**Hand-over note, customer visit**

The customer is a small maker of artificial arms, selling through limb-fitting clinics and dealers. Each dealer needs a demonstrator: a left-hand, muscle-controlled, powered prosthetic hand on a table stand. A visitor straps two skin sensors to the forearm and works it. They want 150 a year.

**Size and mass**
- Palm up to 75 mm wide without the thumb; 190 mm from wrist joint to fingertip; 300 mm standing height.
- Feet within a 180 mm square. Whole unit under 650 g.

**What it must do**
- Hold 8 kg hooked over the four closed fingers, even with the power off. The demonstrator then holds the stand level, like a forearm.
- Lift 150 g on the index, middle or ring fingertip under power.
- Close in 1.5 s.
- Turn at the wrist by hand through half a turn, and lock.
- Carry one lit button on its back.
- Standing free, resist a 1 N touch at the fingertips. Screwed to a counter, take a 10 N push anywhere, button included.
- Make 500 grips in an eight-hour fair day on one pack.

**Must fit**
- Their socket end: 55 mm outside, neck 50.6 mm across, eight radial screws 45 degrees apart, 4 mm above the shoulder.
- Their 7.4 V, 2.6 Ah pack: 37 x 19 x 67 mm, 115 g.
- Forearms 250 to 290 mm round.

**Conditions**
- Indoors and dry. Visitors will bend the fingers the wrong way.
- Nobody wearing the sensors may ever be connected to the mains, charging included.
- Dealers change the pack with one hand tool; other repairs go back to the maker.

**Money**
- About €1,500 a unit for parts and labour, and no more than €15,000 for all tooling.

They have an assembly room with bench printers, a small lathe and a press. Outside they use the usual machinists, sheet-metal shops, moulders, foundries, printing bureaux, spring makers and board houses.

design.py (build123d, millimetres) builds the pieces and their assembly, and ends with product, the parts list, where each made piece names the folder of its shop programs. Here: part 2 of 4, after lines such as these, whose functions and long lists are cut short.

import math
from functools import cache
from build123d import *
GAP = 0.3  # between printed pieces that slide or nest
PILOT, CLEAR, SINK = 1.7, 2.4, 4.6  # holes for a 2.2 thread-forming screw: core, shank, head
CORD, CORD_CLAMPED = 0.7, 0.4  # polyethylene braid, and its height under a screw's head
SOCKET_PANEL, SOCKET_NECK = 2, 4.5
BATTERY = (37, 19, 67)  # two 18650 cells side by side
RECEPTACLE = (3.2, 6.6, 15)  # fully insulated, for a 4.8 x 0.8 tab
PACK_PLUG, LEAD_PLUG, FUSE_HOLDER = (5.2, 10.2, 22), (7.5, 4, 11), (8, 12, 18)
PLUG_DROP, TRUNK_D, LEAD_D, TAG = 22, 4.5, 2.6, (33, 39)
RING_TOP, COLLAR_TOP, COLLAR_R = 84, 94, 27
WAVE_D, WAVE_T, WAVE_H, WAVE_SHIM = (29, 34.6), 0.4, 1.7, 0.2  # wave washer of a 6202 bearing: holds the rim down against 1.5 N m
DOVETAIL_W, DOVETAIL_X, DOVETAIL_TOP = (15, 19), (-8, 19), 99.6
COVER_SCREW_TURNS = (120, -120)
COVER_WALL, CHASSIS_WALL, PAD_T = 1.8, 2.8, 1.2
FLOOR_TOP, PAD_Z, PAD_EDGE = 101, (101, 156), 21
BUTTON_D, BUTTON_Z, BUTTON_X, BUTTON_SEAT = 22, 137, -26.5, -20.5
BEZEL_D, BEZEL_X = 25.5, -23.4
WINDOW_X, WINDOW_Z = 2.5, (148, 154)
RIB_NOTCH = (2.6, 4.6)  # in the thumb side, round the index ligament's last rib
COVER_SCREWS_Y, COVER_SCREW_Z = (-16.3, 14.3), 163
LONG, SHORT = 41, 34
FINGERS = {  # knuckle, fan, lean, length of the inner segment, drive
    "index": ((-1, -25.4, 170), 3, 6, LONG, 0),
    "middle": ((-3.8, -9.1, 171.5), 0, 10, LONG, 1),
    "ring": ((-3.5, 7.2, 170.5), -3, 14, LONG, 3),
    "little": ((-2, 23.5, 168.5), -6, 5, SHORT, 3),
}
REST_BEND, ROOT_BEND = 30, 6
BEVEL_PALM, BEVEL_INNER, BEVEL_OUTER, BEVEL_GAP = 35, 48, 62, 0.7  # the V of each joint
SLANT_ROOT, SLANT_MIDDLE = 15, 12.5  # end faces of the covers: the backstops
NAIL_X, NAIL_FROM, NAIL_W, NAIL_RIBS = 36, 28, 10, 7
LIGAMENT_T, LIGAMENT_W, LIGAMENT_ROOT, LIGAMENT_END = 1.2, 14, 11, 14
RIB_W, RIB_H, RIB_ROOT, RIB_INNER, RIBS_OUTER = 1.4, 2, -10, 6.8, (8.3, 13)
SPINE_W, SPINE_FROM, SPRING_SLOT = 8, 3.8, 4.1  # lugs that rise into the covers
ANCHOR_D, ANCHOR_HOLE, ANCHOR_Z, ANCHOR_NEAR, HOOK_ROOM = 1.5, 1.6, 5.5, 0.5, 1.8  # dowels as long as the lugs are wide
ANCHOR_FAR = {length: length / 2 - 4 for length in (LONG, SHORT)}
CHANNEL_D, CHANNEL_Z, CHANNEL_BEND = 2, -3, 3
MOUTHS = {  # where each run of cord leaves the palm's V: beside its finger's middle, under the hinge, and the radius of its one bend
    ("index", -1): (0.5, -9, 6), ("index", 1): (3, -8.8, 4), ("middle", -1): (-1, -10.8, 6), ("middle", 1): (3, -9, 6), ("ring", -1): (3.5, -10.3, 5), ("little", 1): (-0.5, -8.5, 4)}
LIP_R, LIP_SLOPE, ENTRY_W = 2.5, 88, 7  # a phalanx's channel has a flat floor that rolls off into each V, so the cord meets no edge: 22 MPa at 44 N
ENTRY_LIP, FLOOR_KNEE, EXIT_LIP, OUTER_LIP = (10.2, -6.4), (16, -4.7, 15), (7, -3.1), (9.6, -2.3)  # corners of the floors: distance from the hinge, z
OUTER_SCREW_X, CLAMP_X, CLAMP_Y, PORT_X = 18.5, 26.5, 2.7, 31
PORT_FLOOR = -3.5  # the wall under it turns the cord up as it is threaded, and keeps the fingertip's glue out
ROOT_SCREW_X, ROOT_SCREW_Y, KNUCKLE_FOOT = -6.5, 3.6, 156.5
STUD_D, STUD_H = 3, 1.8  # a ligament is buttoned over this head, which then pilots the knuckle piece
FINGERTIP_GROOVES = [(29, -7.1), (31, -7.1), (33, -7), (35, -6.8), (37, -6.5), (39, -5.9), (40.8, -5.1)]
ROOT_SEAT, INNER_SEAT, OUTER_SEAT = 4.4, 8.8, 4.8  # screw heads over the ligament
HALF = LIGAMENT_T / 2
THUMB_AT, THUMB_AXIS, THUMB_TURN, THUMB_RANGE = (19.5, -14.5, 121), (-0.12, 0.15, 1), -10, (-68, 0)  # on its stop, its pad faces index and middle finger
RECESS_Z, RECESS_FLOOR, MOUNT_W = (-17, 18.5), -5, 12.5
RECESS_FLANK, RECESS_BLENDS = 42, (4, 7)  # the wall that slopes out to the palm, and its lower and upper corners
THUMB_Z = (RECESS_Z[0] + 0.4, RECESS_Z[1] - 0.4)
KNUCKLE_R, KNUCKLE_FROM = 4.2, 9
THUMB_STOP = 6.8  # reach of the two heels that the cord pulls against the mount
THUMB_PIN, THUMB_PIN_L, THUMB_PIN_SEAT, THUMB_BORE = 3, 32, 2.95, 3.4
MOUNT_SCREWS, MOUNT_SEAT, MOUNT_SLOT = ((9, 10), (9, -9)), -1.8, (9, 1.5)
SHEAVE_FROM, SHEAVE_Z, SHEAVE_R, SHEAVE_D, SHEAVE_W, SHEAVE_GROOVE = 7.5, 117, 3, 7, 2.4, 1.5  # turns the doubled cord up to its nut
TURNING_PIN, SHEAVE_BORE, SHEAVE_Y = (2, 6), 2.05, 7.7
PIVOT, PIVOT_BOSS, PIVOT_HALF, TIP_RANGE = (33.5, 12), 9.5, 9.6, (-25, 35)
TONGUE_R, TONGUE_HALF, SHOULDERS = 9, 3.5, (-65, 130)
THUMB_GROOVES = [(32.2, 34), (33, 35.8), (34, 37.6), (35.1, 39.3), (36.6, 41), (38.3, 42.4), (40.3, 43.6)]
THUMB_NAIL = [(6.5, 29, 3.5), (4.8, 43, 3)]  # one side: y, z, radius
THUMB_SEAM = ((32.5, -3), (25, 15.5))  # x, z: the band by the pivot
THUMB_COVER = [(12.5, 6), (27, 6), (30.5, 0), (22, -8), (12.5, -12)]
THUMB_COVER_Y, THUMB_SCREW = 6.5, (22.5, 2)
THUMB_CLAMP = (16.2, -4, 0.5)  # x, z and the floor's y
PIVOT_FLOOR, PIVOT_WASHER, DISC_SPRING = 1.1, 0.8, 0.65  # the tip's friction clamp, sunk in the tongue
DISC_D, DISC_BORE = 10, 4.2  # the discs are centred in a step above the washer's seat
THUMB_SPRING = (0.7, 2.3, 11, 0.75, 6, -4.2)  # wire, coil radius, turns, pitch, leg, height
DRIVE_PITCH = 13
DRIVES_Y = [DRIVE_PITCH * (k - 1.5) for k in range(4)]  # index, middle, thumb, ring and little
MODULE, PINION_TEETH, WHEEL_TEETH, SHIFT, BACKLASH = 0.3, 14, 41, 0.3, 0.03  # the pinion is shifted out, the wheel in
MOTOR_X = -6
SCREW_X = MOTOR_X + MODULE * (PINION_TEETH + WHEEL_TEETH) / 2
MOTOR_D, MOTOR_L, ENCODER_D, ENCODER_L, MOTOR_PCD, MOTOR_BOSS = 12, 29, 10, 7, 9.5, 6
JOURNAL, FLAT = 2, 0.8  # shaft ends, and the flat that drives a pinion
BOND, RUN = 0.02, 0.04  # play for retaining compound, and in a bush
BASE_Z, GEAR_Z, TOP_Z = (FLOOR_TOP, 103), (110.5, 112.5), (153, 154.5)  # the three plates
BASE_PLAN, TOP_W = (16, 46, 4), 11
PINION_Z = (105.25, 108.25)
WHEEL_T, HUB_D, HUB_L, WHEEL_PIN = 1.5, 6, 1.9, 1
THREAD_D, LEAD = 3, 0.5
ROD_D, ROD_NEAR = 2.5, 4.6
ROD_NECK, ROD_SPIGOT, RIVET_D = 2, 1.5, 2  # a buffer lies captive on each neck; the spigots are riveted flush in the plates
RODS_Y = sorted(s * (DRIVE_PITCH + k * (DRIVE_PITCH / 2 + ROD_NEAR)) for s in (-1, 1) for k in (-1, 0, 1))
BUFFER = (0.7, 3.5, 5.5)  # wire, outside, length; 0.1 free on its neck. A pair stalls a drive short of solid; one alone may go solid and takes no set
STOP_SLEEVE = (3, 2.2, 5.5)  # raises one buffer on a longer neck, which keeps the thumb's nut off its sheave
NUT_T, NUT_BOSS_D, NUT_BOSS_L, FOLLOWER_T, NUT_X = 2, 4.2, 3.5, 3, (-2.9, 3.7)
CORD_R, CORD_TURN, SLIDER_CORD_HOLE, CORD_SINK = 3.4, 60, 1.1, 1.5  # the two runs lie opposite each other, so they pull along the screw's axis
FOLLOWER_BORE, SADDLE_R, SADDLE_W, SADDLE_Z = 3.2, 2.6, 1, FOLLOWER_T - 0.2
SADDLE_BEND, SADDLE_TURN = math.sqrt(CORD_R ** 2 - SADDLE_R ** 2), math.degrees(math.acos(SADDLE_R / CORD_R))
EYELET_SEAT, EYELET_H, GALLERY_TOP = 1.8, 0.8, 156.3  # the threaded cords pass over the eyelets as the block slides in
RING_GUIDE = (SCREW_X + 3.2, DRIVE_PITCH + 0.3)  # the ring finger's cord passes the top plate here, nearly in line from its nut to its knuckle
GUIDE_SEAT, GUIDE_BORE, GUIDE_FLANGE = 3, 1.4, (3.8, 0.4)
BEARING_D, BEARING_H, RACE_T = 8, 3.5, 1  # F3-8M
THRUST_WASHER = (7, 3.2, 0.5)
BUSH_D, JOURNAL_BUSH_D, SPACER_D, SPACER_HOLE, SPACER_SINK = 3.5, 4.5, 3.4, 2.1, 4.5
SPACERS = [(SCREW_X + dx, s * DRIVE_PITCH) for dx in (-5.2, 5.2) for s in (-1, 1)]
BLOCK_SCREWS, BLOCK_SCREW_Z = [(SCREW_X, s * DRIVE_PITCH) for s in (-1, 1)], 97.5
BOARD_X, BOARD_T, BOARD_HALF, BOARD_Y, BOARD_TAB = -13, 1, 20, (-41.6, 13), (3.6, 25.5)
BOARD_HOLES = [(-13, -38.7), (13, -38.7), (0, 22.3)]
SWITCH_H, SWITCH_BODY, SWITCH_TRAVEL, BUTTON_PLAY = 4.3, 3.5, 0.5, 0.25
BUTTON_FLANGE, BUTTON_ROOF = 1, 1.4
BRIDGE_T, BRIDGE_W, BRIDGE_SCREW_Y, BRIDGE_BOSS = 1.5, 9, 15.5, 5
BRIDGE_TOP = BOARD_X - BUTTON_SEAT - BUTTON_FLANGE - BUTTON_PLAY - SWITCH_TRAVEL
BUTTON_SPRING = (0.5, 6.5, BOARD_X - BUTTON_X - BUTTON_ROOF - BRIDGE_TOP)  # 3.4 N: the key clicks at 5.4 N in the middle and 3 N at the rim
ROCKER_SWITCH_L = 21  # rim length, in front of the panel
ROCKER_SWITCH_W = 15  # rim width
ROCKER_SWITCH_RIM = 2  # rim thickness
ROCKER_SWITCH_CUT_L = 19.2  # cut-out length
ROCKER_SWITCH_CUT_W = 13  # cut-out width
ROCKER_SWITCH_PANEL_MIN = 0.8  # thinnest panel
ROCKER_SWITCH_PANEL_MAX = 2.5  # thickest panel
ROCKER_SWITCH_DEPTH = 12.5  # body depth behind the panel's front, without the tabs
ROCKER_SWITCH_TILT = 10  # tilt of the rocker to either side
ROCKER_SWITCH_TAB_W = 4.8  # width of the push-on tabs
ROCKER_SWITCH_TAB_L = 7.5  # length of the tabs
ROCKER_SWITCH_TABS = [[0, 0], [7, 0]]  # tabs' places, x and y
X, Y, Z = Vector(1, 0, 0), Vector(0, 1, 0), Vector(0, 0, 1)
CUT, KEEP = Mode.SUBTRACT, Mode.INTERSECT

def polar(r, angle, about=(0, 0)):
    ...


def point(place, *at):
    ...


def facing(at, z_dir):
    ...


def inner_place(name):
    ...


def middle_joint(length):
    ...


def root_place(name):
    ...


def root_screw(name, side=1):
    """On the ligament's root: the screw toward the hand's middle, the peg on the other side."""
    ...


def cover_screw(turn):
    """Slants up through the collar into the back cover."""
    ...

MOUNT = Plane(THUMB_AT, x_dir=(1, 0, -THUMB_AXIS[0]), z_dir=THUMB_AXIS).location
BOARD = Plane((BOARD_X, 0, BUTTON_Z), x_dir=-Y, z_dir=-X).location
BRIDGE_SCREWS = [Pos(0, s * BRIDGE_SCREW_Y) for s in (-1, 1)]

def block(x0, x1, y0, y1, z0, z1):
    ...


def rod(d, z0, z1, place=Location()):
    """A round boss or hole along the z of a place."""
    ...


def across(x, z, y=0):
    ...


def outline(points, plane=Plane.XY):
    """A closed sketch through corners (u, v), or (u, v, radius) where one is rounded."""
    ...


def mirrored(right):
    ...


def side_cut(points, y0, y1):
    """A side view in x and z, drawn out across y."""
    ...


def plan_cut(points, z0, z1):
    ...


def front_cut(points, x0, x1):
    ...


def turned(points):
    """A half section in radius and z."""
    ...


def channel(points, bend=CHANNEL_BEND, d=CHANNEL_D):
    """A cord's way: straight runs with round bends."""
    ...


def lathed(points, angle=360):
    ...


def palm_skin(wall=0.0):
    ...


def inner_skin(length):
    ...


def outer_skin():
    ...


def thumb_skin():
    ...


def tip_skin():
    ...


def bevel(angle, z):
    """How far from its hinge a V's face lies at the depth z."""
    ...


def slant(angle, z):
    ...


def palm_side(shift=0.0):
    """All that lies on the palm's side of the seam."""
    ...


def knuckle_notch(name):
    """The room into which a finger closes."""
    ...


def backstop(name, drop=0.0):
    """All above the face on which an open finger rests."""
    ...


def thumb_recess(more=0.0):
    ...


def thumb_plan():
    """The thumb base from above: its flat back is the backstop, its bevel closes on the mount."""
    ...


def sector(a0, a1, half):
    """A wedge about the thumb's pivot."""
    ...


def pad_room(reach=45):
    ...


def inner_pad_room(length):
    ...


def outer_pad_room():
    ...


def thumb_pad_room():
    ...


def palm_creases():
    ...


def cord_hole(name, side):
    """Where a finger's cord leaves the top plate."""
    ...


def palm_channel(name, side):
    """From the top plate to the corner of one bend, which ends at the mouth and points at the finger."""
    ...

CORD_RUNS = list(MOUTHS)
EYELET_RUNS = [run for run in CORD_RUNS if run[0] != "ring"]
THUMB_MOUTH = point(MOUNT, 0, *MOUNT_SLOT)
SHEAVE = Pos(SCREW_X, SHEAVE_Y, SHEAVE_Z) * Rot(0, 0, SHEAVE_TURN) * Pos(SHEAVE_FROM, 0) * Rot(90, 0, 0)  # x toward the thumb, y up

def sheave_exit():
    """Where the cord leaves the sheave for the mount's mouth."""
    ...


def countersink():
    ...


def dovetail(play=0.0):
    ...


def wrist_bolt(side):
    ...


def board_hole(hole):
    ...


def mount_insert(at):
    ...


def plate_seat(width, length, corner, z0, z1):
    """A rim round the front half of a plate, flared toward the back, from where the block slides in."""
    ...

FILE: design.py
def make_chassis():
    seats = [plate_seat(*BASE_PLAN, FLOOR_TOP, BASE_Z[1] - 0.5), plate_seat(TOP_W, 2 * PLATE_HALF, 2, TOP_Z[0], GALLERY_TOP)]
    room = (palm_skin(CHASSIS_WALL) & block(-12, 40, -40, 40, FLOOR_TOP, TOP_Z[1] + GAP)).cut(thumb_recess(1.8), *seats)
    stud = lathed([(0, -1), (CLEAR / 2 - 0.05, -1), (CLEAR / 2 - 0.05, HALF), (STUD_D / 2, HALF + 0.1), (STUD_D / 4, HALF + STUD_H), (0, HALF + STUD_H)])
    pin_r, pin_half = TURNING_PIN[0] / 2 + 0.05, TURNING_PIN[1] / 2
    with BuildPart() as chassis:
        add(palm_skin())
        add(palm_side() & block(-20, 40, -40, 40, COLLAR_TOP, 176), mode=KEEP)
        add(pad_room(), mode=CUT)
        add(room, mode=CUT)
        add(block(DOVETAIL_X[0], 3, -20, 20, COLLAR_TOP, FLOOR_TOP))
        for x, _ in BOARD_HOLES[:2]:  # lugs for the board
            add(block(BOARD_X, -5, x - 2.4, x + 2.4, COLLAR_TOP, FLOOR_TOP))
        add([SHEAVE * plan_cut([(-1.8, -2.4, 0.5), (1, -4.2), (9, -4.2), (9, 4), (1, 4), (-1.8, 2.6, 0.5)], -pin_half, pin_half), *[rod(6.4, -4, 0, mount_insert(at)) for at in MOUNT_SCREWS]])
        add(thumb_recess(), mode=CUT)
        for name in FINGERS:
            add((root_place(name) * block(-20, 12, -10, 10, -HALF, 10)) & block(-20, 20, -40, 40, KNUCKLE_FOOT - GAP, 190), mode=CUT)
        add([(root_place(name) * block(-20, 0, -LIGAMENT_W / 2, LIGAMENT_W / 2, -7, -HALF)) & block(-20, 20, -40, 40, KNUCKLE_FOOT - 1, 190) for name in ("middle", "ring")])
        for name in FINGERS:
            add(knuckle_notch(name), mode=CUT)
            add([root_place(name) * groove for groove in rib_grooves(RIB_ROOT)], mode=CUT)
            add(root_screw(name, -1) * stud)
            add(rod(PILOT, -5.7, 1, root_screw(name)), mode=CUT)
        add(root_place("index") * Pos(RIB_ROOT, 0) * side_cut(mirrored([(RIB_NOTCH[0] / 2, 0), (RIB_NOTCH[0] / 2, -RIB_NOTCH[1], 1.2)]), -11, -LIGAMENT_W / 2), mode=CUT)
        knuckles = [finger[0] for finger in FINGERS.values()]
        for a, b in zip(knuckles, knuckles[1:]):  # webs between the fingers
            y, top = (a[1] + b[1]) / 2, min(a[2], b[2])
            add(side_cut([(0.5, 156.5), (0.5, top - 1), (6.5, top - 1.5, 4), (14, 160, 4), (14.5, 156.5)], y - 0.45, y + 0.45))
        add([block(-12, SCREW_X + 3.6, -RODS_Y[-1], RODS_Y[-1], TOP_Z[1], GALLERY_TOP), rod(GUIDE_FLANGE[0] + 2 * GAP, TOP_Z[1], TOP_Z[1] + GUIDE_FLANGE[1] + GAP, Pos(*RING_GUIDE))], mode=CUT)
        for run in CORD_RUNS:
            add(channel(run_out(palm_channel(*run), (0, 3)), MOUTHS[run][2]), mode=CUT)
        add([rod(SHEAVE_D + 1, -SHEAVE_W / 2 - 0.15, SHEAVE_W / 2 + 0.15, SHEAVE), rod(2.4, 0, 14, facing(sheave_exit(), THUMB_MOUTH - sheave_exit()))], mode=CUT)
        add([rod(2 * pin_r, -4, 4, SHEAVE), SHEAVE * plan_cut([(0, -pin_r), (0, pin_r), (-1.2, pin_r), (-2, pin_r + 0.5), (-2, -pin_r - 0.5), (-1.2, -pin_r)], -4, 4)], mode=CUT)  # the cord pulls the pin home
        add([dovetail(0.2), plan_cut([(-10, -5.5), (5.5, -5.5, 5), (5.5, 5.5, 5), (-10, 5.5)], 90, FLOOR_TOP + 1), block(-5, WINDOW_X, -40, -28, *WINDOW_Z)], mode=CUT)
        for side in (-1, 1):
            add([rod(4.4, 0, 15, wrist_bolt(side)), rod(2.3, -9, 1, wrist_bolt(side))], mode=CUT)
        for at in BLOCK_SCREWS:
            add([rod(SINK, 90, BLOCK_SCREW_Z, Pos(*at)), rod(2.3, 90, 104, Pos(*at))], mode=CUT)
        add([*[rod(d, -deep, 1, mount_insert(at)) for at in MOUNT_SCREWS for d, deep in ((3, 4), (2.3, 6))], *[rod(PILOT, -8, 1, board_hole(hole)) for hole in BOARD_HOLES[:2]]], mode=CUT)
    return chassis.part


def make_palm_pad():
    with BuildPart() as pad:
        add(palm_skin())
        add(pad_room(), mode=KEEP)
        add([thumb_recess(), *palm_creases()], mode=CUT)
    return pad.part


def upper_cover_screw(y):
    return facing((-17.6, y, COVER_SCREW_Z), -X)


def make_back_cover():
    seat = BOARD_X - BUTTON_SEAT
    bosses = [rod(BUTTON_D + 5, seat, 15, BOARD), *[rod(BRIDGE_BOSS, BRIDGE_TOP - BRIDGE_T, 15, BOARD * at) for at in BRIDGE_SCREWS],
              *[rod(7.5, -1.4, 6, upper_cover_screw(y)) for y in COVER_SCREWS_Y], *[block(BOARD_X - 1.5, DOVETAIL_X[0] - 0.2, s * 16.1, s * 30, 90, FLOOR_TOP) for s in (-1, 1)]]
    with BuildPart() as cover:
        add(palm_skin())
        add([palm_side(-0.1), block(-40, 40, -40, 40, 80, COLLAR_TOP)], mode=CUT)
        add(palm_skin(COVER_WALL).cut(*bosses), mode=CUT)
        for name in FINGERS:
            add(backstop(name, GAP), mode=CUT)
        add(root_place("little") * block(-LIGAMENT_ROOT - GAP, 3, 0, 12, -3, HALF + 0.1), mode=CUT)
        add(BOARD * lathed([(0, seat), (BEZEL_D / 2, seat), (BEZEL_D / 2, BOARD_X - BEZEL_X, 0.6), (0, BOARD_X - BEZEL_X)]))
        add([rod(BUTTON_D + 2 * GAP, 0, 20, BOARD), rod(BUTTON_D + 3.3, 0, seat, BOARD), *[rod(PILOT, 0, BRIDGE_TOP + 2.6, BOARD * at) for at in BRIDGE_SCREWS]], mode=CUT)
        for y in COVER_SCREWS_Y:
            add([rod(SINK, 0, 8, upper_cover_screw(y)), rod(CLEAR, -3, 1, upper_cover_screw(y))], mode=CUT)
        add([rod(1.5, -12, -2, cover_screw(turn)) for turn in COVER_SCREW_TURNS], mode=CUT)
    return cover.part


def knuckle_pin(name):
    """z points the way that the pin comes in from: away from the hand's middle."""
    return inner_place(name) * facing((ANCHOR_NEAR, 0, ANCHOR_Z), Y * math.copysign(1, FINGERS[name][0][1]))


def make_knuckle_piece():
    """Clamps the ligaments' roots, anchors the knuckle springs and is the fingers' backstop."""
    with BuildPart() as piece:
        add([root_place(name) * block(-20, 8, -8.4, 8.4, HALF, 22) for name in FINGERS])
        add([backstop(name) for name in FINGERS], mode=CUT)
        add(block(-40, 40, -40, 40, 140, KNUCKLE_FOOT), mode=CUT)
        for y in COVER_SCREWS_Y:
            add([rod(8.2, -1.4, 12, upper_cover_screw(y)), rod(PILOT, -8, 0, upper_cover_screw(y))], mode=CUT)
        add(palm_skin(COVER_WALL + GAP), mode=KEEP)
        for name in FINGERS:
            place, pin = inner_place(name), knuckle_pin(name)
            add(place * side_cut([(-3, 2), (-3, ANCHOR_Z + 1.7), (ANCHOR_NEAR + 1.7, ANCHOR_Z + 1.7, 1.6), (ANCHOR_NEAR + 1.7, ANCHOR_Z - 1.5, 1.6)], -SPINE_W / 2, SPINE_W / 2))
            add([place * block(-1.6, 4, -SPRING_SLOT / 2, SPRING_SLOT / 2, 1.8, 8), rod(ANCHOR_HOLE, -SPINE_W / 2, SPINE_W / 2, pin), rod(ANCHOR_D + 0.6, SPINE_W / 2, 1.5 * SPINE_W + GAP, pin)], mode=CUT)
            add([rod(SINK, ROOT_SEAT, 25, root_screw(name)), rod(CLEAR, 0, 6, root_screw(name)), rod(STUD_D + GAP, 0, HALF + STUD_H + GAP, root_screw(name, -1))], mode=CUT)
        add([BOARD * block(-BOARD_TAB[0] - 0.6, BOARD_TAB[0] + 0.6, 0, BOARD_TAB[1] + 0.6, 0, 12), rod(PILOT, -6.5, 1, board_hole(BOARD_HOLES[2]))], mode=CUT)
    return piece.part


def make_button_cap():
    """z runs out of the hand's back from the board's palm face."""
    seat, top, r = BOARD_X - BUTTON_SEAT, BOARD_X - BUTTON_X, BUTTON_D / 2
    stem, roof, flange, pilot = BOARD_T + SWITCH_H + BUTTON_PLAY, top - BUTTON_ROOF, seat - BUTTON_FLANGE, BUTTON_SPRING[1] / 2 - BUTTON_SPRING[0] - 0.15
    with BuildPart() as cap:
        revolve(turned([(0, stem), (1.6, stem), (pilot, roof), (pilot + 1, roof), (r - 1.2, top - 2), (r - 1.2, flange), (r + 1.4, flange), (r + 1.4, seat), (r, seat), (r, top - 0.8, 1.2), (r / 2, top, 20), (0, top)]), Axis.Z)
    return cap.part


def make_button_bridge():  # seats the button's spring and stops the cap, so that a knock goes into the cover and not into the board
    with BuildPart() as bridge:
        with BuildSketch():
            RectangleRounded(BRIDGE_W, 2 * BRIDGE_SCREW_Y + BRIDGE_BOSS + 2.4, 3)
        extrude(amount=BRIDGE_T)
        add([rod(4.2, 0, BRIDGE_T), block(-3.4, 3.4, -3.4, 3.4, 0, 0.5)], mode=CUT)
        for at in BRIDGE_SCREWS:  # cups that pilot it on the cover's bosses
            add(rod(BRIDGE_BOSS + 2.2, -BRIDGE_T, 0, at))
            add([rod(BRIDGE_BOSS + GAP, 0, BRIDGE_T, at), at * facing((0, 0, -BRIDGE_T), -Z) * countersink()], mode=CUT)
    return bridge.part


def board_outline():
    (low, high), (tab, top), half = BOARD_Y, BOARD_TAB, BOARD_HALF
    return mirrored([(9.9, low + 8, 1), (9.9, low), (15.8, low), (15.8, low + 6), (half, low + 14), (half, high), (tab, high, 1), (tab, top)])


def make_main_board():
    with BuildPart() as board:
        extrude(outline(board_outline()), BOARD_T, Z)
        with Locations(*BOARD_HOLES):
            Hole(CLEAR / 2)
    return board.part


# Fingers

def rib_grooves(x):
    half = RIB_W / 2 + 0.1
    return [side_cut([(x - half, 0), (x - half, -HALF - RIB_H - 0.1, 0.7), (x + half, -HALF - RIB_H - 0.1, 0.7), (x + half, 0)], s * SPINE_W / 2, s * 10) for s in (-1, 1)]


def rib(x, y0, y1, w=RIB_W):
    return side_cut([(x - w / 2, 0), (x - w / 2 + 0.1, -HALF - RIB_H, w / 2 - 0.15), (x + w / 2 - 0.1, -HALF - RIB_H, w / 2 - 0.15), (x + w / 2, 0)], y0, y1)


def ligament_line(length, z, past=0.0):
    """The strip's face at the height z, from its root over both hinges."""
    root, end = point(Rot(0, -ROOT_BEND, 0), -LIGAMENT_ROOT - past, 0, z), point(middle_joint(length), LIGAMENT_END + past, 0, z)
    return [(root.X, root.Z), (-slant(ROOT_BEND / 2, z), z), (length + slant(REST_BEND / 2, z), z), (end.X, end.Z)]


def make_ligament(length):
    root, outer, edge, window = Rot(0, -ROOT_BEND, 0), middle_joint(length), LIGAMENT_W / 2, SPINE_W / 2 + 0.15
    ribs = [(root, RIB_ROOT), (Location(), RIB_INNER), (Location(), length - RIB_INNER), *[(outer, x) for x in RIBS_OUTER]]
    with BuildPart() as ligament:
        extrude(outline(ligament_line(length, -HALF) + ligament_line(length, HALF)[::-1], Plane.XZ), edge, both=True)
        add([place * rib(x, s * window, s * edge) for place, x in ribs for s in (-1, 1)])
        add([place * rib(0, s * window, s * edge, 1) for place in (Location(), Pos(length, 0, 0) * Rot(0, REST_BEND / 3, 0)) for s in (-1, 1)])  # bumpers in the hinges
        add([block(SPINE_FROM - 0.15, length - SPINE_FROM + 0.15, -window, window, -2, 2), outer * block(SPINE_FROM - 0.15, 20, -window, window, -2, 2)], mode=CUT)
        add([rod(CLEAR, -2, 2, root * Pos(ROOT_SCREW_X, s * ROOT_SCREW_Y)) for s in (-1, 1)], mode=CUT)
        if length == SHORT:  # a softer knuckle for its shorter spring
            add(block(-1.5, 1.5, -2.5, 2.5, -2, 2), mode=CUT)
    return ligament.part


def roll_off(lip, toward):
    """The corners of a floor's end: the foot of its face, then its round lip."""
    return [(lip[0] + toward * slant(90 - LIP_SLOPE, 6), lip[1] - 6), (*lip, LIP_R)]


def inner_floor(length):
    return [ENTRY_LIP, FLOOR_KNEE[:2], (length - EXIT_LIP[0], EXIT_LIP[1])]


OUTER_FLOOR = [OUTER_LIP, (OUTER_SCREW_X, CHANNEL_Z - CHANNEL_D / 2), (PORT_X - 2, PORT_FLOOR)]


def inner_channel(length):
    """Wide at the knuckle, where the cords come in from the sides."""
    (enter, knee, leave), half = inner_floor(length), CHANNEL_D / 2
    roof = [(length, leave[1] + CHANNEL_D), *[(x, z + CHANNEL_D) for x, z in (leave, knee, enter)], (0, enter[1] + CHANNEL_D)]
    side = side_cut([*roll_off(enter, -1), FLOOR_KNEE, *roll_off(leave, 1)[::-1], *roof], -ENTRY_W, ENTRY_W)
    flank = [(0, ENTRY_W / 2), (enter[0], ENTRY_W / 2), (leave[0] - LIP_R, half, 15), (length, half)]
    return side & plan_cut(flank + [(p[0], -p[1], *p[2:]) for p in reversed(flank)], -15, 0)


def outer_channel():
    enter, knee, end = OUTER_FLOOR
    roof = [(end[0], knee[1] + CHANNEL_D), (knee[0], knee[1] + CHANNEL_D), (LIGAMENT_END + GAP, -1.3), (LIGAMENT_END + GAP, -HALF), (0, -HALF)]
    return side_cut([*roll_off(enter, -1), knee, end, *roof], -CHANNEL_D / 2, CHANNEL_D / 2)


def over_floor(floor):
    """The cord as it lies on a channel's floor."""
    (x0, z0), (x1, z1), (x2, z2) = floor
    inset = LIP_R - CORD
    return [Vector(x, 0, z + CORD / 2) for x, z in ((x0 + inset, z0 + inset * (z1 - z0) / (x1 - x0)), (x1, z1), (x2 - inset, z2 - inset * (z2 - z1) / (x2 - x1)))]


def run_out(points, by):
    """The same way, longer at both ends."""
    return [points[0] + (points[0] - points[1]).normalized() * by[0], *points[1:-1], points[-1] + (points[-1] - points[-2]).normalized() * by[1]]


def make_inner_phalanx(length):
    far = ANCHOR_FAR[length]
    lug = [(SPINE_FROM, 0), (SPINE_FROM, 4.5, 2), (10, ANCHOR_Z + 1.8, 5), (far + 1.7, ANCHOR_Z + 1.8, 1.2), (far + 1.7, 0)]
    with BuildPart() as phalanx:
        add(inner_skin(length))
        extrude(outline([(bevel(BEVEL_INNER, HALF), -HALF), (bevel(BEVEL_INNER, 12), -12), (length - bevel(BEVEL_INNER, 12), -12), (length - bevel(BEVEL_INNER, HALF), -HALF)], Plane.XZ), 10, both=True, mode=KEEP)
        add(inner_pad_room(length), mode=CUT)
        add(rib_grooves(RIB_INNER) + rib_grooves(length - RIB_INNER), mode=CUT)
        add(block(SPINE_FROM, length - SPINE_FROM, -SPINE_W / 2, SPINE_W / 2, -HALF, HALF))
        for corners in (lug, [(length - p[0], *p[1:]) for p in lug]):
            extrude(outline(corners, Plane.XZ), SPINE_W / 2, both=True)
        add(rod(5.2, 0, INNER_SEAT - 2, Pos(length / 2, 0)))
        add([block(x0, x1, -SPRING_SLOT / 2, SPRING_SLOT / 2, HALF, 9) for x0, x1 in ((0, far + HOOK_ROOM), (length - far - HOOK_ROOM, length))], mode=CUT)
        add([rod(ANCHOR_HOLE, -5, 5, across(x, ANCHOR_Z)) for x in (far, length - far)], mode=CUT)
        add(inner_channel(length), mode=CUT)
        add(rod(PILOT, 0, 9, Pos(length / 2, 0)), mode=CUT)
    return phalanx.part


def make_inner_cover(length):
    with BuildPart() as cover:
        add(inner_skin(length))
        extrude(outline([(slant(SLANT_ROOT, HALF), HALF), (length + slant(SLANT_MIDDLE, HALF), HALF), (length + slant(SLANT_MIDDLE, 16), 16), (slant(SLANT_ROOT, 16), 16)], Plane.XZ), 10, both=True, mode=KEEP)
        add(front_cut(mirrored([(SPINE_W / 2 + 0.2, 0), (SPINE_W / 2 + 0.2, ANCHOR_Z + 2.1, 0.5)]), -1, length + 5) - rod(5.2, INNER_SEAT - 1.7, 9, Pos(length / 2, 0)), mode=CUT)
        add([rod(SINK, INNER_SEAT, 15, Pos(length / 2, 0)), rod(CLEAR, 0, 15, Pos(length / 2, 0))], mode=CUT)
    return cover.part


def inner_pad_body(length):
    return inner_skin(length) & side_cut([(bevel(BEVEL_INNER, 2), -2), (bevel(BEVEL_INNER, 12), -12), (length - bevel(BEVEL_INNER, 12), -12), (length - bevel(BEVEL_INNER, 2), -2)], -10, 10)


def make_inner_pad(length):
    with BuildPart() as pad:
        add(inner_pad_body(length))
        add(inner_pad_room(length), mode=KEEP)
    return pad.part


def outer_anchor():
    return point(Rot(0, -REST_BEND, 0), -ANCHOR_NEAR, 0, ANCHOR_Z)


def make_outer_phalanx():
    pin = outer_anchor()
    turn, top = Vector(OUTER_FLOOR[-1][0], 0, CHANNEL_Z), HALF - 0.2
    with BuildPart() as phalanx:
        add(outer_skin())
        extrude(outline([(bevel(BEVEL_OUTER, HALF), -HALF), (bevel(BEVEL_OUTER, 12), -12), (50, -12), (50, 8), (NAIL_X, 8), (NAIL_X, HALF - 0.2), (LIGAMENT_END + GAP, HALF - 0.2), (LIGAMENT_END + GAP, -HALF)], Plane.XZ), 10, both=True, mode=KEEP)
        add(outer_pad_room(), mode=CUT)
        add([groove for x in RIBS_OUTER for groove in rib_grooves(x)], mode=CUT)
        extrude(outline([(SPINE_FROM, -HALF), (10, -HALF), (10, 5.4, 2.5), (pin.X - 1.7, pin.Z + 1.75, 1.6), (pin.X - 1.7, pin.Z - 1.5, 1.6), (SPINE_FROM, 1.4)], Plane.XZ), SPINE_W / 2, both=True)
        add([block(-8, 2, -SPRING_SLOT / 2, SPRING_SLOT / 2, 0, 9), rod(ANCHOR_HOLE, -5, 5, across(pin.X, pin.Z))], mode=CUT)
        add(rod(5.2, 0, OUTER_SEAT - 1.8, Pos(OUTER_SCREW_X, 0)))
        add(outer_channel(), mode=CUT)
        add(side_cut([(turn.X - 1, PORT_FLOOR), (PORT_X + 1.2, PORT_FLOOR, 3), (PORT_X + 1.2, 1), (turn.X - 1, 1), (turn.X - 1, top + 0.1), (PORT_X - 0.6, top + 0.1, 1.1), (PORT_X - 0.6, turn.Z + 1.1, 1.1), (turn.X - 1, turn.Z + 1.1)], -1.1, 1.1), mode=CUT)  # the cord's port, round a half turn
        add([rod(PILOT, CHANNEL_Z, 9, Pos(OUTER_SCREW_X, 0)), *[rod(1.5, -7, 1, Pos(CLAMP_X, s * CLAMP_Y)) for s in (-1, 1)]], mode=CUT)
    return phalanx.part


def fingernail():
    """A ribbed patch, sunk in the cover's end."""
    with BuildPart() as nail:
        with BuildSketch(Plane.XY.offset(2)):
            add(outline([(NAIL_FROM, -NAIL_W / 2, 4), (NAIL_X, -NAIL_W / 2), (NAIL_X, NAIL_W / 2), (NAIL_FROM, NAIL_W / 2, 4)]))
            with Locations((NAIL_X - 2, 0)):
                with GridLocations(1, NAIL_W / (NAIL_RIBS + 1), 1, NAIL_RIBS):
                    Rectangle(7, 0.6, mode=CUT)
        extrude(amount=6)
        add(Pos(0, 0, -0.3) * outer_skin(), mode=CUT)
    return nail.part


def make_outer_cover():
    with BuildPart() as cover:
        add(outer_skin())
        extrude(outline([(-slant(SLANT_MIDDLE, HALF), HALF), (NAIL_X - 0.2, HALF), (NAIL_X - 0.2, 12), (-slant(SLANT_MIDDLE, 12), 12)], Plane.XZ), 10, both=True, mode=KEEP)
        extrude(outline([(-5, 0), (10.3, 0), (10.3, 6), (-5, 7.6)], Plane.XZ), SPINE_W / 2 + 0.2, both=True, mode=CUT)
        extrude(outline([(CLAMP_X - 2.6, -5, 2), (CLAMP_X + 2.5, -5, 2), (PORT_X + 1.5, -1.5), (PORT_X + 1.5, 1.5), (CLAMP_X + 2.5, 5, 2), (CLAMP_X - 2.6, 5, 2)]), 3, Z, mode=CUT)  # room for the cord's clamp
        add(fingernail(), mode=CUT)
        screw = Pos(OUTER_SCREW_X, 0)
        add([rod(5.2 + 2 * GAP, 0, OUTER_SEAT - 1.5, screw), rod(SINK, OUTER_SEAT, 12, screw), rod(CLEAR, 0, 12, screw)], mode=CUT)
    return cover.part


def fingertip_body():
    """The outer segment's skin with the grip ridges of its tip."""
    return outer_skin().cut(*[rod(1, -8, 8, across(x, z)) for x, z in FINGERTIP_GROOVES])


def make_fingertip():
    with BuildPart() as tip:
        add(fingertip_body())
        add(outer_pad_room(), mode=KEEP)
    return tip.part


# Thumb

def make_thumb_mount():
    wire, coil, _, _, leg, height = THUMB_SPRING
    knee = Vector(-0.8, MOUNT_SLOT[0] + 0.5, MOUNT_SLOT[1])
    with BuildPart() as mount:
        add(front_cut([(0, THUMB_Z[0]), (MOUNT_W - GAP, THUMB_Z[0], RECESS_BLENDS[0] - GAP), (MOUNT_W - GAP, THUMB_Z[1]), (0, THUMB_Z[1])], RECESS_FLOOR, 0))
        add(rod(2 * KNUCKLE_R, *THUMB_Z))
        add([rod(2 * KNUCKLE_R + 0.8, -KNUCKLE_FROM, KNUCKLE_FROM), block(-6, 0, -1, 2.6, -KNUCKLE_FROM, KNUCKLE_FROM)], mode=CUT)
        add([rod(THUMB_PIN_SEAT, -20, 20), block(-coil - wire / 2, 1, 0, leg + 0.4, -height - 0.8, -height + 0.8)], mode=CUT)
        for at in MOUNT_SCREWS:
            add([rod(2.3, -6, 1, facing((0, *at), X)), rod(4.4, MOUNT_SEAT, 1, facing((0, *at), X))], mode=CUT)
        add([channel([point(MOUNT.inverse(), sheave_exit()), knee, knee + Vector(3, -2)], d=2.4), block(-1, 1, 4, MOUNT_SLOT[0], MOUNT_SLOT[1] - 1, MOUNT_SLOT[1] + 1)], mode=CUT)
    return mount.part


def thumb_cover_room(play=0.0):
    face = outline([(*p, 1.5) for p in THUMB_COVER], Plane.XZ.offset(-THUMB_COVER_Y))
    return Solid.extrude(Face(face.outer_wire().offset_2d(play)) if play else face, Y * 10)


THUMB_CORD = [Vector(x, y, MOUNT_SLOT[1]) for x, y in ((6.5, 8.5), (7.8, 8.8), (14.5, 3.2))]

def make_thumb_base():
    wire, coil, _, _, leg, height = THUMB_SPRING
    heel = [(0, 3), (0, THUMB_STOP), (2, THUMB_STOP + 0.5), (9, 5), (3, 1)]
    (x0, z0), (x1, z1) = THUMB_SEAM
    with BuildPart() as base:
        add(thumb_skin())
        add(side_cut([(-1, THUMB_Z[1]), (20.5, THUMB_Z[1], 1), (17.8, -12.6, 4), (8, THUMB_Z[0] - 0.4), (-1, THUMB_Z[0] - 0.4)], -13, -2))  # the heel that rests in the recess
        add(thumb_plan() - side_cut([(-1, THUMB_Z[1]), (21, THUMB_Z[1]), (33, 26), (-1, 26)], -20, 20), mode=KEEP)
        add(sector(*SHOULDERS, 20), mode=CUT)
        add(rod(PIVOT_BOSS + 0.8, -15, 15, across(*PIVOT)), mode=CUT)
        add(side_cut([(x0, z0), (x0 + 0.6, z0), (x1 + 0.6, z1), (x1, z1)], 5, 15) - Pos(0, -0.4) * thumb_skin(), mode=CUT)
        add(rod(2 * TONGUE_R, -TONGUE_HALF, TONGUE_HALF, across(*PIVOT)))
        add(rod(2 * KNUCKLE_R, -KNUCKLE_FROM, KNUCKLE_FROM))
        add([block(-6, KNUCKLE_R + 0.6, -9, 9, KNUCKLE_FROM - 0.2, 25), block(-6, KNUCKLE_R + 0.6, -9, 9, -25, -KNUCKLE_FROM + 0.2)], mode=CUT)
        add([Rot(0, 0, -THUMB_TURN) * plan_cut(heel, *span) for span in ((0.5 - KNUCKLE_FROM, MOUNT_SLOT[1] - 1.5), (MOUNT_SLOT[1] + 1.5, KNUCKLE_FROM - 0.5))])
        add([rod(2 * coil + wire + 0.7, height - 0.7, 0.7 - height), block(-6, 0, -6, 6, height - 0.7, 0.7 - height), rod(1.3, -1, leg + 1, facing((0, 0.3 - coil, height), X))], mode=CUT)  # the spring's seat
        add([rod(THUMB_BORE, -20, 20), rod(THUMB_BORE, -15, 15, across(*PIVOT)), rod(9.4, PIVOT_FLOOR, 15, across(*PIVOT))], mode=CUT)
        add(rod(DISC_D + GAP, PIVOT_FLOOR + PIVOT_WASHER / 2, TONGUE_HALF, across(*PIVOT)), mode=CUT)
        add(thumb_cover_room(0.2), mode=CUT)
        add(side_cut([(13.5, 4.5, 1), (19, 4.5, 1), (19, -7, 1), (13.5, -9.5, 1)], THUMB_CLAMP[2], 8), mode=CUT)  # room for the cord's end
        add(rod(1.5, -5, 1, across(*THUMB_CLAMP)), mode=CUT)
        add([channel(run_out(THUMB_CORD, (3, 1))), rod(PILOT, 0, 8, across(*THUMB_SCREW))], mode=CUT)
    return base.part


def make_thumb_cover():
    with BuildPart() as cover:
        add(thumb_skin())
        add(thumb_cover_room(), mode=KEEP)
        add([rod(SINK, THUMB_COVER_Y + 1.5, 15, across(*THUMB_SCREW)), rod(CLEAR, 0, 15, across(*THUMB_SCREW))], mode=CUT)
    return cover.part


def make_thumb_tip():
    pivot, fork = across(*PIVOT), (-TONGUE_HALF, TONGUE_HALF + 0.4)
    with BuildPart() as tip:
        add(tip_skin())
        add(sector(SHOULDERS[1] + TIP_RANGE[0], 360 + SHOULDERS[0] + TIP_RANGE[1], 20), mode=CUT)
        add(thumb_pad_room(), mode=CUT)
        add(front_cut(mirrored(THUMB_NAIL), 43, 60) - Pos(-0.6, 0) * tip_skin(), mode=CUT)
        add(pivot * lathed([(0, -PIVOT_HALF), (PIVOT_BOSS / 2, -PIVOT_HALF, 0.8), (PIVOT_BOSS / 2, PIVOT_HALF, 0.8), (0, PIVOT_HALF)]))
        add([rod(2 * TONGUE_R + 0.8, *fork, pivot), block(20, 50, *fork, 0, PIVOT[1] - 2)], mode=CUT)  # the fork: the screw draws the tongue against one cheek
        add([rod(3.2, -15, 15, pivot), rod(4, -15, 4 - PIVOT_HALF, pivot), rod(5.8, 0, 15, pivot)], mode=CUT)
    return tip.part


def thumb_pad_body():
    return tip_skin().cut(*[rod(1, -10, 10, across(x, z)) for x, z in THUMB_GROOVES])


def make_thumb_pad():
    with BuildPart() as pad:
        add(thumb_pad_body())
        add(thumb_pad_room(), mode=KEEP)
    return pad.part


THUMB_WRAP = 360 * THUMB_SPRING[2] + 90 + THUMB_TURN


def make_thumb_spring():
    wire, coil, _, pitch, leg, _ = THUMB_SPRING
    rise = pitch * THUMB_WRAP / 360
    with BuildPart() as spring:
        revolve(turned([(coil + s * (wire / 2 + 0.01), z) for s, z in ((-1, -wire / 2 - 0.01), (1, -wire / 2 - 0.01), (1, rise + wire / 2 + 0.01), (-1, rise + wire / 2 + 0.01))]), Axis.Z)
        add([rod(wire, 0, leg, facing((0, -coil, 0), X)), rod(wire, 0, leg, Rot(0, 0, -THUMB_TURN) * facing((-coil, 0, rise), Y))])
    return spring.part


# Actuator block

def spacer_hole():
    """For an ISO 10642 M2 screw."""
    return lathed([(0, 0), (SPACER_SINK / 2, 0), (SPACER_HOLE / 2, (SPACER_HOLE - SPACER_SINK) / 2), (SPACER_HOLE / 2, -3), (0, -3)])


def rivet_hole():
    return lathed([(0, 0), (RIVET_D / 2, 0), (ROD_SPIGOT / 2, -RIVET_H), (ROD_SPIGOT / 2, -3), (0, -3)])


LEAD_SCREWS, RODS = ([(SCREW_X, y) for y in row] for row in (DRIVES_Y, RODS_Y))
RIVET_H = (RIVET_D - ROD_SPIGOT) / 2


def make_base_plate():
    with BuildPart() as plate:
        with BuildSketch():
            with Locations((SCREW_X, 0)):
                RectangleRounded(*BASE_PLAN)
            with Locations(*LEAD_SCREWS):
                Circle(THRUST_WASHER[1] / 2, mode=CUT)
            with Locations(*BLOCK_SCREWS):
                Circle(1, mode=CUT)  # M2
        extrude(amount=BASE_Z[1] - BASE_Z[0])
        add([facing((*at, 0), -Z) * spacer_hole() for at in SPACERS], mode=CUT)
    return plate.part


MOTOR_SCREWS = [(MOTOR_X, y + s * MOTOR_PCD / 2) for y in DRIVES_Y for s in (-1, 1)]
PLATE_HALF = RODS_Y[-1] + 2


def make_gear_plate():
    with BuildPart() as plate:
        with BuildSketch():
            add(outline([(MOTOR_X - 6.3, -PLATE_HALF, 6.5), (SCREW_X + 8, -PLATE_HALF, 6.5), (SCREW_X + 8, PLATE_HALF, 6.5), (MOTOR_X - 6.3, PLATE_HALF, 6.5)]))
            for places, d in (([(MOTOR_X, y) for y in DRIVES_Y], MOTOR_BOSS), (LEAD_SCREWS, JOURNAL_BUSH_D), (MOTOR_SCREWS, 1.7)):
                with Locations(*places):
                    Circle(d / 2, mode=CUT)
        extrude(amount=GEAR_Z[1] - GEAR_Z[0])
        add([Pos(*at, GEAR_Z[1] - GEAR_Z[0]) * spacer_hole() for at in SPACERS], mode=CUT)
        add([facing((*at, 0), -Z) * rivet_hole() for at in RODS], mode=CUT)
    return plate.part


PLATE_CORD_HOLES = [(cord_hole(*run).X, cord_hole(*run).Y) for run in EYELET_RUNS]


def make_top_plate():
    with BuildPart() as plate:
        with BuildSketch():
            with Locations((SCREW_X, 0)):
                RectangleRounded(TOP_W, 2 * PLATE_HALF, 2)
            for places, d in ((LEAD_SCREWS, BUSH_D), ([RING_GUIDE], GUIDE_SEAT), (PLATE_CORD_HOLES, EYELET_SEAT)):
                with Locations(*places):
                    Circle(d / 2, mode=CUT)
        extrude(amount=TOP_Z[1] - TOP_Z[0])
        add([Pos(*at, TOP_Z[1] - TOP_Z[0]) * rivet_hole() for at in RODS], mode=CUT)
    return plate.part


SPAN = TOP_Z[0] - GEAR_Z[1]
ROD_ENDS = (GEAR_Z[1] - GEAR_Z[0], TOP_Z[1] - TOP_Z[0])
SCREW_Z, THREAD_L, SCREW_ENDS, SCREW_JOURNALS = GEAR_Z[1] + 0.25, SPAN - 0.5, (11, 2.4), (THREAD_D - RUN, JOURNAL - RUN)  # the screws find the top plate before the rods do
WHEEL_PIN_Z = WHEEL_T + HUB_L / 2
CROSS_HOLES = (GEAR_Z[0] - BEARING_H - WHEEL_PIN_Z - SCREW_Z, BASE_Z[1] + BEARING_H + WHEEL_PIN_Z - SCREW_Z)  # a finger's, the thumb's
END_CHAMFER, BUSH_CHAMFER = 0.4, 0.3


def shaft(d, length, ends, end_ds):
    """The half section of a bar with a chamfered spigot at each end."""
    (low, high), (a, b), c = ends, (e / 2 for e in end_ds), END_CHAMFER
    return turned([(0, -low), (a - c, -low), (a, c - low), (a, 0), (d / 2, 0), (d / 2, length), (b, length), (b, length + high - c), (b - c, length + high), (0, length + high)])


def rod_section(spigots, lift):
    """The half section of a guide rod; each spigot is given as radius and distance from its shoulder, from its end inward. lift lengthens the lower neck."""
    low, high = ([*spigot, (ROD_NECK / 2, 0), (ROD_NECK / 2, -neck), (ROD_D / 2, -neck)] for spigot, neck in zip(spigots, (BUFFER[2] + lift, BUFFER[2])))
    return turned([(r, -z) for r, z in low] + [(r, SPAN + z) for r, z in reversed(high)])


def make_guide_rod(lift=0):
    r = (ROD_SPIGOT - BOND) / 2
    with BuildPart() as guide:
        revolve(rod_section([[(0, end), (r + RIVET_H, end), (r, end - RIVET_H), (r, 0)] for end in ROD_ENDS], lift), Axis.Z)
    return guide.part


def make_stop_rod():
    return make_guide_rod(STOP_SLEEVE[2])


def make_stop_sleeve():
    return make_sleeve(*STOP_SLEEVE)


def make_lead_screw():
    with BuildPart() as screw:
        revolve(shaft(THREAD_D, THREAD_L, SCREW_ENDS, SCREW_JOURNALS), Axis.Z)
        add([rod(WHEEL_PIN, -2, 2, facing((0, 0, z), X)) for z in CROSS_HOLES], mode=CUT)
    return screw.part


def make_bush(seat, bore, plate):
    r, high, c = (seat - BOND) / 2, plate[1] - plate[0], BUSH_CHAMFER
    with BuildPart() as bush:
        revolve(turned([(bore / 2, 0), (r, 0), (r, high - c), (r - c / 2, high), (bore / 2 + c, high), (bore / 2, high - c)]), Axis.Z)
    return bush.part


def gear_outline(teeth, shift):
    pitch, angle = MODULE * teeth / 2, math.radians(20)
    base, (root, middle, tip) = pitch * math.cos(angle), (pitch + (shift + k) * MODULE for k in (-1.25, 0, 1))
    involute = lambda a: math.tan(a) - a
    half = lambda r: math.degrees(((math.pi / 2 + 2 * shift * math.tan(angle)) * MODULE - BACKLASH) / (2 * pitch) + involute(angle) - involute(math.acos(min(base / r, 1))))
    edges, step = [], 360 / teeth
    for k in range(teeth):
        up, down = ([polar(r, k * step + s * half(r)) for r in (root, middle, tip)] for s in (-1, 1))
        edges += [Edge.make_three_point_arc(*up), Edge.make_line(up[2], down[2]), Edge.make_three_point_arc(*down[::-1]), Edge.make_line(down[0], polar(root, (k + 1) * step - half(root)))]
    return Face(Wire(edges))


def make_pinion():
    with BuildPart() as pinion:
        extrude(gear_outline(PINION_TEETH, SHIFT), PINION_Z[1] - PINION_Z[0], Z)
        add(rod(JOURNAL, 0, 5) - block(FLAT + BOND, 2, -2, 2, 0, 5), mode=CUT)
    return pinion.part


def make_wheel():
    """Its flat face bears on the thrust bearing; the cross pin carries the torque and the cord's pull."""
    with BuildPart() as wheel:
        extrude(gear_outline(WHEEL_TEETH, -SHIFT), WHEEL_T, Z)
        add(rod(HUB_D, 0, WHEEL_T + HUB_L))
        add([rod(THREAD_D, 0, 5), rod(WHEEL_PIN, -HUB_D, HUB_D, facing((0, 0, WHEEL_PIN_Z), X))], mode=CUT)
    return wheel.part


SLIDER_CORD_HOLES = [polar(s * CORD_R, CORD_TURN) for s in (1, -1)]


def slider_outline():
    """Nut and follower: forks that take a rod on either side, and a hollow that clears the motor."""
    (back, front), half = NUT_X, DRIVE_PITCH / 2 - 0.15
    with BuildSketch() as plan:
        add(outline([(back, -half, 0.8), (front, -half, 1.5), (front, half, 1.5), (back, half, 0.8)]))
        with Locations((0, -ROD_NEAR - 2), (0, ROD_NEAR + 2)):
            SlotCenterToCenter(4, ROD_D + 0.1, rotation=90, mode=CUT)
        with Locations((MOTOR_X - SCREW_X, 0)):
            Circle(MOTOR_D / 2 + 0.13, mode=CUT)
        with Locations(*SLIDER_CORD_HOLES):
            Circle(SLIDER_CORD_HOLE / 2, mode=CUT)
    return plan.sketch


def make_drive_nut():
    with BuildPart() as nut:
        extrude(slider_outline(), NUT_T, Z)
        add(rod(NUT_BOSS_D, -NUT_BOSS_L, 0))
        Hole(THREAD_D / 2)
        add([Pos(*at) * lathed([(0, 0), (CORD_SINK / 2, 0), (0, CORD_SINK / 2)]) for at in SLIDER_CORD_HOLES], mode=CUT)
    return nut.part


SADDLE_ENDS = [(CORD_TURN - SADDLE_TURN, 1), (CORD_TURN + SADDLE_TURN - 180, -1)]  # where the groove starts down toward a hole, and which way round


def saddle_bend(turn, hand):
    """At the middle of the bend: x toward its hole, y up."""
    return Rot(0, 0, turn) * Plane((SADDLE_R, 0, SADDLE_Z - SADDLE_BEND), x_dir=Y * hand, z_dir=X * hand).location


def make_follower():
    r, floor = SADDLE_W / 2, SADDLE_W / 2 - 0.02
    bend = lathed([(SADDLE_BEND - r, -r, floor), (5, -r), (5, r), (SADDLE_BEND - r, r, floor)], 90) & block(0, SADDLE_BEND, 0, 5, -1, 1)
    with BuildPart() as follower:
        extrude(slider_outline(), FOLLOWER_T, Z)
        Hole(FOLLOWER_BORE / 2)
        add(Rot(0, 0, SADDLE_ENDS[1][0]) * lathed([(SADDLE_R - r, 5), (SADDLE_R - r, SADDLE_Z - r, floor), (SADDLE_R + r, SADDLE_Z - r, floor), (SADDLE_R + r, 5)], 180 - 2 * SADDLE_TURN), mode=CUT)
        add([saddle_bend(*end) * bend for end in SADDLE_ENDS], mode=CUT)
    return follower.part


SHEAVE_ROOT = SHEAVE_R - CORD / 2


def make_sheave():
    with BuildPart() as sheave:
        add(rod(SHEAVE_D, 0, SHEAVE_W))
        with Locations((0, 0, SHEAVE_W / 2)):
            Torus(SHEAVE_ROOT + SHEAVE_GROOVE / 2, SHEAVE_GROOVE / 2, mode=CUT)
        Hole(SHEAVE_BORE / 2)
    return sheave.part


def make_sleeve(outside, bore, length):
    with BuildPart() as sleeve:
        with BuildSketch():
            Circle(outside / 2)
            Circle(bore / 2, mode=CUT)
        extrude(amount=length)
    return sleeve.part


def make_spacer():
    return make_sleeve(SPACER_D, 2, GEAR_Z[0] - BASE_Z[1])  # M2


def make_spring(wire, outside, length):
    return make_sleeve(outside, outside - 2 * wire, length)


# Bought parts

def make_screw(d, length, head_d, head_h, kind="pan", pointed=False, cross=False):
    tip = [(0, -length), (0.2, -length), (d / 2, 0.8 * d - length)] if pointed else [(0, -length), (0.38 * d, -length), (d / 2, 0.12 * d - length)]
    head = {"pan": [(d / 2, 0), (head_d / 2, 0), (head_d / 2, head_h, 0.55 * head_h), (0, head_h)],
            "cap": [(d / 2, 0), (head_d / 2, 0), (head_d / 2, head_h, 0.1 * d), (0, head_h)],
            "flush": [(d / 2, d / 2 - head_d / 2), (head_d / 2, head_h), (0, head_h)],
            "sunk": [(d / 2, d / 2 - head_d / 2 - 0.4), (head_d / 2, -0.4), (head_d / 2, head_h), (0, head_h)]}[kind]
    with BuildPart() as screw:
        revolve(turned(tip + head), Axis.Z)
        with BuildSketch(Plane.XY.offset(head_h)):
            if kind == "pan" or cross:
                Rectangle(0.5 * head_d, 0.12 * head_d)
                Rectangle(0.12 * head_d, 0.5 * head_d)
            else:
                RegularPolygon(0.4 * d, 6)
        extrude(amount=-0.42 * d, mode=CUT)
    return screw.part


def make_pin(d, length):
    with BuildPart() as pin:
        add(rod(d, 0, length))
        chamfer(pin.edges().filter_by(GeomType.CIRCLE), 0.1 * d)
    return pin.part


def make_wheel_pin():  # as the holes in steel and brass close it
    with BuildPart() as pin:
        add(make_pin(WHEEL_PIN, HUB_D))
        add([rod(0.6, 0, HUB_D), block(-0.05, 0.05, 0, 1, 0, HUB_D)], mode=CUT)
    return pin.part


def make_insert(d, length):
    with BuildPart() as insert:
        add(rod(d + 1, -length, 0))
        Hole(d / 2)
    return insert.part


def make_motor():
    """Its face lies on z = 0, the encoder is at the top."""
    with BuildPart() as motor:
        revolve(turned([(0, -1), (MOTOR_BOSS / 2 - 0.02, -1), (MOTOR_BOSS / 2 - 0.02, 0), (MOTOR_D / 2, 0), (MOTOR_D / 2, MOTOR_L, 0.4), (0, MOTOR_L)]), Axis.Z)
        add([rod(JOURNAL + 0.06, -2, MOTOR_L - 2), *[rod(1.6, 0, 3, Pos(0, s * MOTOR_PCD / 2)) for s in (-1, 1)]], mode=CUT)
    return motor.part


def make_motor_shaft():
    with BuildPart() as spindle:
        add(make_pin(JOURNAL - BOND, MOTOR_L + 3))
        add(block(FLAT, 2, -2, 2, 0, PINION_Z[1] - PINION_Z[0] + 0.1), mode=CUT)
    return spindle.part


def make_encoder():
    with BuildPart() as encoder:
        add(rod(ENCODER_D, MOTOR_L, MOTOR_L + ENCODER_L))
        fillet(encoder.edges().sort_by(Axis.Z)[-1], 0.8)
    return encoder.part


def make_wave_washer():
    wave = (WAVE_H - WAVE_T) / 2
    rims = [Edge.make_spline([(*polar(d / 2, turn), wave + polar(wave, 3 * turn)[0]) for turn in range(0, 360, 10)], periodic=True) for d in WAVE_D]
    with BuildPart() as washer:
        extrude(Face.make_surface_from_curves(*rims), WAVE_T, Z)
    return washer.part


def make_eyelet():
    r, high = EYELET_SEAT / 2 - BOND, TOP_Z[1] - TOP_Z[0]
    with BuildPart() as eyelet:
        revolve(turned([(0.45, -high, 0.15), (r, -high), (r, 0), (1.5, 0), (1.5, EYELET_H), (1.25, EYELET_H), (0.45, 0.15, 1.8)]), Axis.Z)
    return eyelet.part


def make_cord_guide():
    r, low, (flange, high), bore = (GUIDE_SEAT - 2 * BOND) / 2, TOP_Z[0] - TOP_Z[1], GUIDE_FLANGE, GUIDE_BORE / 2
    with BuildPart() as guide:
        with BuildSketch(Plane.XZ):
            with BuildLine():
                Polyline((r - 0.2, low), (r, low), (r, 0), (flange / 2, 0), (flange / 2, high), (r - 0.2, high))
                ThreePointArc((r - 0.2, high), (bore, (low + high) / 2), (r - 0.2, low))
            make_face()
        revolve(axis=Axis.Z)
    return guide.part


def make_battery():
    with BuildPart() as pack:
        with BuildSketch():
            SlotOverall(*BATTERY[:2])
        extrude(amount=BATTERY[2])
        fillet(pack.edges().filter_by(Plane.XY), 1)
    return pack.part


def make_inline_plug(sizes):
    """A keyed plug in its socket; the leads run along z."""
    with BuildPart() as pair:
        Box(*sizes)
        chamfer(pair.edges().filter_by(Axis.Z).group_by(Axis.Y)[0], 1.2)
    return pair.part


def make_rocker_switch_housing():
    with BuildPart() as housing:
        with Locations((0, 0, ROCKER_SWITCH_RIM / 2)):
            Box(ROCKER_SWITCH_L, ROCKER_SWITCH_W, ROCKER_SWITCH_RIM)
        fillet(housing.edges().filter_by(Axis.Z), 1)
        chamfer(housing.faces().sort_by(Axis.Z)[-1].edges(), 0.5)
        with Locations((0, 0, -ROCKER_SWITCH_DEPTH / 2)):
            Box(ROCKER_SWITCH_CUT_L - 0.3, ROCKER_SWITCH_CUT_W - 0.3, ROCKER_SWITCH_DEPTH)
        with BuildSketch(Plane.XZ):  # snap wedges at both ends; their slopes take every panel thickness
            end = ROCKER_SWITCH_CUT_L / 2 - 0.2
            Polygon((end, -ROCKER_SWITCH_PANEL_MIN), (end + 0.75, -ROCKER_SWITCH_PANEL_MAX - 0.4), (end, -ROCKER_SWITCH_DEPTH * 0.65), align=None)
            mirror(about=Plane.YZ)
        extrude(amount=ROCKER_SWITCH_CUT_W * 0.22, both=True)
        with Locations((0, 0, -2.5 - ROCKER_SWITCH_L / 10)):  # well for the rocker
            Box(ROCKER_SWITCH_CUT_L - 2.3, ROCKER_SWITCH_CUT_W - 1.7, ROCKER_SWITCH_L, align=(Align.CENTER, Align.CENTER, Align.MIN), mode=Mode.SUBTRACT)
        with Locations(Location((0, 0, ROCKER_SWITCH_RIM / 2), (90, 0, 0))):
            Cylinder(0.65, ROCKER_SWITCH_CUT_W - 0.8, mode=Mode.SUBTRACT)  # the rocker's pivots snap in here
        with Locations(*[(x, y, -ROCKER_SWITCH_DEPTH - ROCKER_SWITCH_TAB_L / 2) for x, y in ROCKER_SWITCH_TABS]):
            Box(0.8, ROCKER_SWITCH_TAB_W, ROCKER_SWITCH_TAB_L)
        with Locations(*[Location((x, y, -ROCKER_SWITCH_DEPTH - ROCKER_SWITCH_TAB_L * 0.6), (0, 90, 0)) for x, y in ROCKER_SWITCH_TABS]):
            Cylinder(ROCKER_SWITCH_TAB_W / 7, 2, mode=Mode.SUBTRACT)
    return housing.part


def make_rocker_switch_rocker():
    r, slope = ROCKER_SWITCH_CUT_L / 2 - 1.3, math.tan(math.radians(ROCKER_SWITCH_TILT))
    top = ROCKER_SWITCH_RIM / 2 + 0.3  # height of the V's bottom above the pivot
    with BuildPart() as level:
        with BuildSketch(Plane.XZ):
            Circle(r)
            Polygon((0, top), (r, top + r * slope), (r, -2), (-r, -2), (-r, top + r * slope), align=None, mode=Mode.INTERSECT)
        extrude(amount=ROCKER_SWITCH_CUT_W / 2 - 1, both=True)
        with Locations(Location((0, 0, 0), (90, 0, 0))):
            Cylinder(0.6, ROCKER_SWITCH_CUT_W - 0.9)
        with BuildSketch(Plane(Location((0.55 * r, 0, top + 0.55 * r * slope), (0, -ROCKER_SWITCH_TILT, 0)))):
            Rectangle(r * 0.4, 0.6)  # I: on
        extrude(amount=-0.2, mode=Mode.SUBTRACT)
        with BuildSketch(Plane(Location((-0.55 * r, 0, top + 0.55 * r * slope), (0, ROCKER_SWITCH_TILT, 0)))):
            Circle(r * 0.2)  # O: off
            Circle(r * 0.2 - 0.5, mode=Mode.SUBTRACT)
        extrude(amount=-0.2, mode=Mode.SUBTRACT)
    with BuildPart() as rocker:
        with Locations(Location((0, 0, ROCKER_SWITCH_RIM / 2), (0, -ROCKER_SWITCH_TILT, 0))):
            add(level.part)
    return rocker.part


def make_receptacle():
    with BuildPart() as receptacle:
        Box(*RECEPTACLE, align=(Align.CENTER, Align.CENTER, Align.MIN))
        fillet(receptacle.edges().filter_by(Axis.Z), 1)
        Box(0.76, ROCKER_SWITCH_TAB_W, ROCKER_SWITCH_TAB_L + 0.3, align=(Align.CENTER, Align.CENTER, Align.MIN), mode=CUT)  # its rolled edges spring over the 0.8 tab
    return receptacle.part


def make_fuse_holder():
    with BuildPart() as holder:
        Box(*FUSE_HOLDER)
        fillet(holder.edges(), 1.5)
    return holder.part


def make_switch_body():
    with BuildPart() as body:
        add([block(-3, 3, -3, 3, 0, SWITCH_BODY), *[block(-4.5, 4.5, y - 0.35, y + 0.35, 0, 0.3) for y in (-2.25, 2.25)]])
        add(rod(3.6, 2.7 - SWITCH_TRAVEL, 4), mode=CUT)
    return body.part


def make_header(width, depth, height):
    """A keyed side-entry socket with its plug in; the lead leaves toward +y."""
    with BuildPart() as header:
        add([block(-width / 2, width / 2, -depth / 2, depth / 2, 0, height), block(0.6 - width / 2, width / 2 - 0.6, 0, depth / 2 + 1, 0.3, height - 0.3)])
    return header.part


def make_socket():
    with BuildPart() as socket:
        add([block(-4.5, 4.5, -6, 4.5, -10, 0), rod(6, 0, SOCKET_NECK), *[block(x - 0.6, x + 0.6, -9.5, -6, -5.15, -4.85) for x in (-3, -1, 1, 3)]])  # its tags point down, and are sleeved
        add(rod(3.55, -9.6, 5), mode=CUT)  # for a 3.5 mm four-pole jack
    return socket.part


def make_panel_nut(d, flats, height):
    with BuildPart() as nut:
        with BuildSketch():
            RegularPolygon(flats / 2, 6, major_radius=False)
            Circle(d / 2, mode=CUT)
        extrude(amount=height)
    return nut.part


def make_plug():
    with BuildPart() as plug:
        add(block(-5.5, 5.5, -5, 6.5, 0, 15))
        chamfer(plug.edges(), 1.2)
        add([front_cut([(-4, 5), (-4, 14), (-PLUG_DROP, 14, 1.5), (-PLUG_DROP, 6, 1.5)], -4, 4), rod(3.5, -14, 0)])
    return plug.part


def make_pivot_cap():
    with BuildPart() as cap:
        revolve(turned([(0, -3), (2.5, -3), (2.92, -2.4), (2.92, 0), (4, 0), (4, 0.5, 0.3), (0, 0.5)]), Axis.Z)
    return cap.part
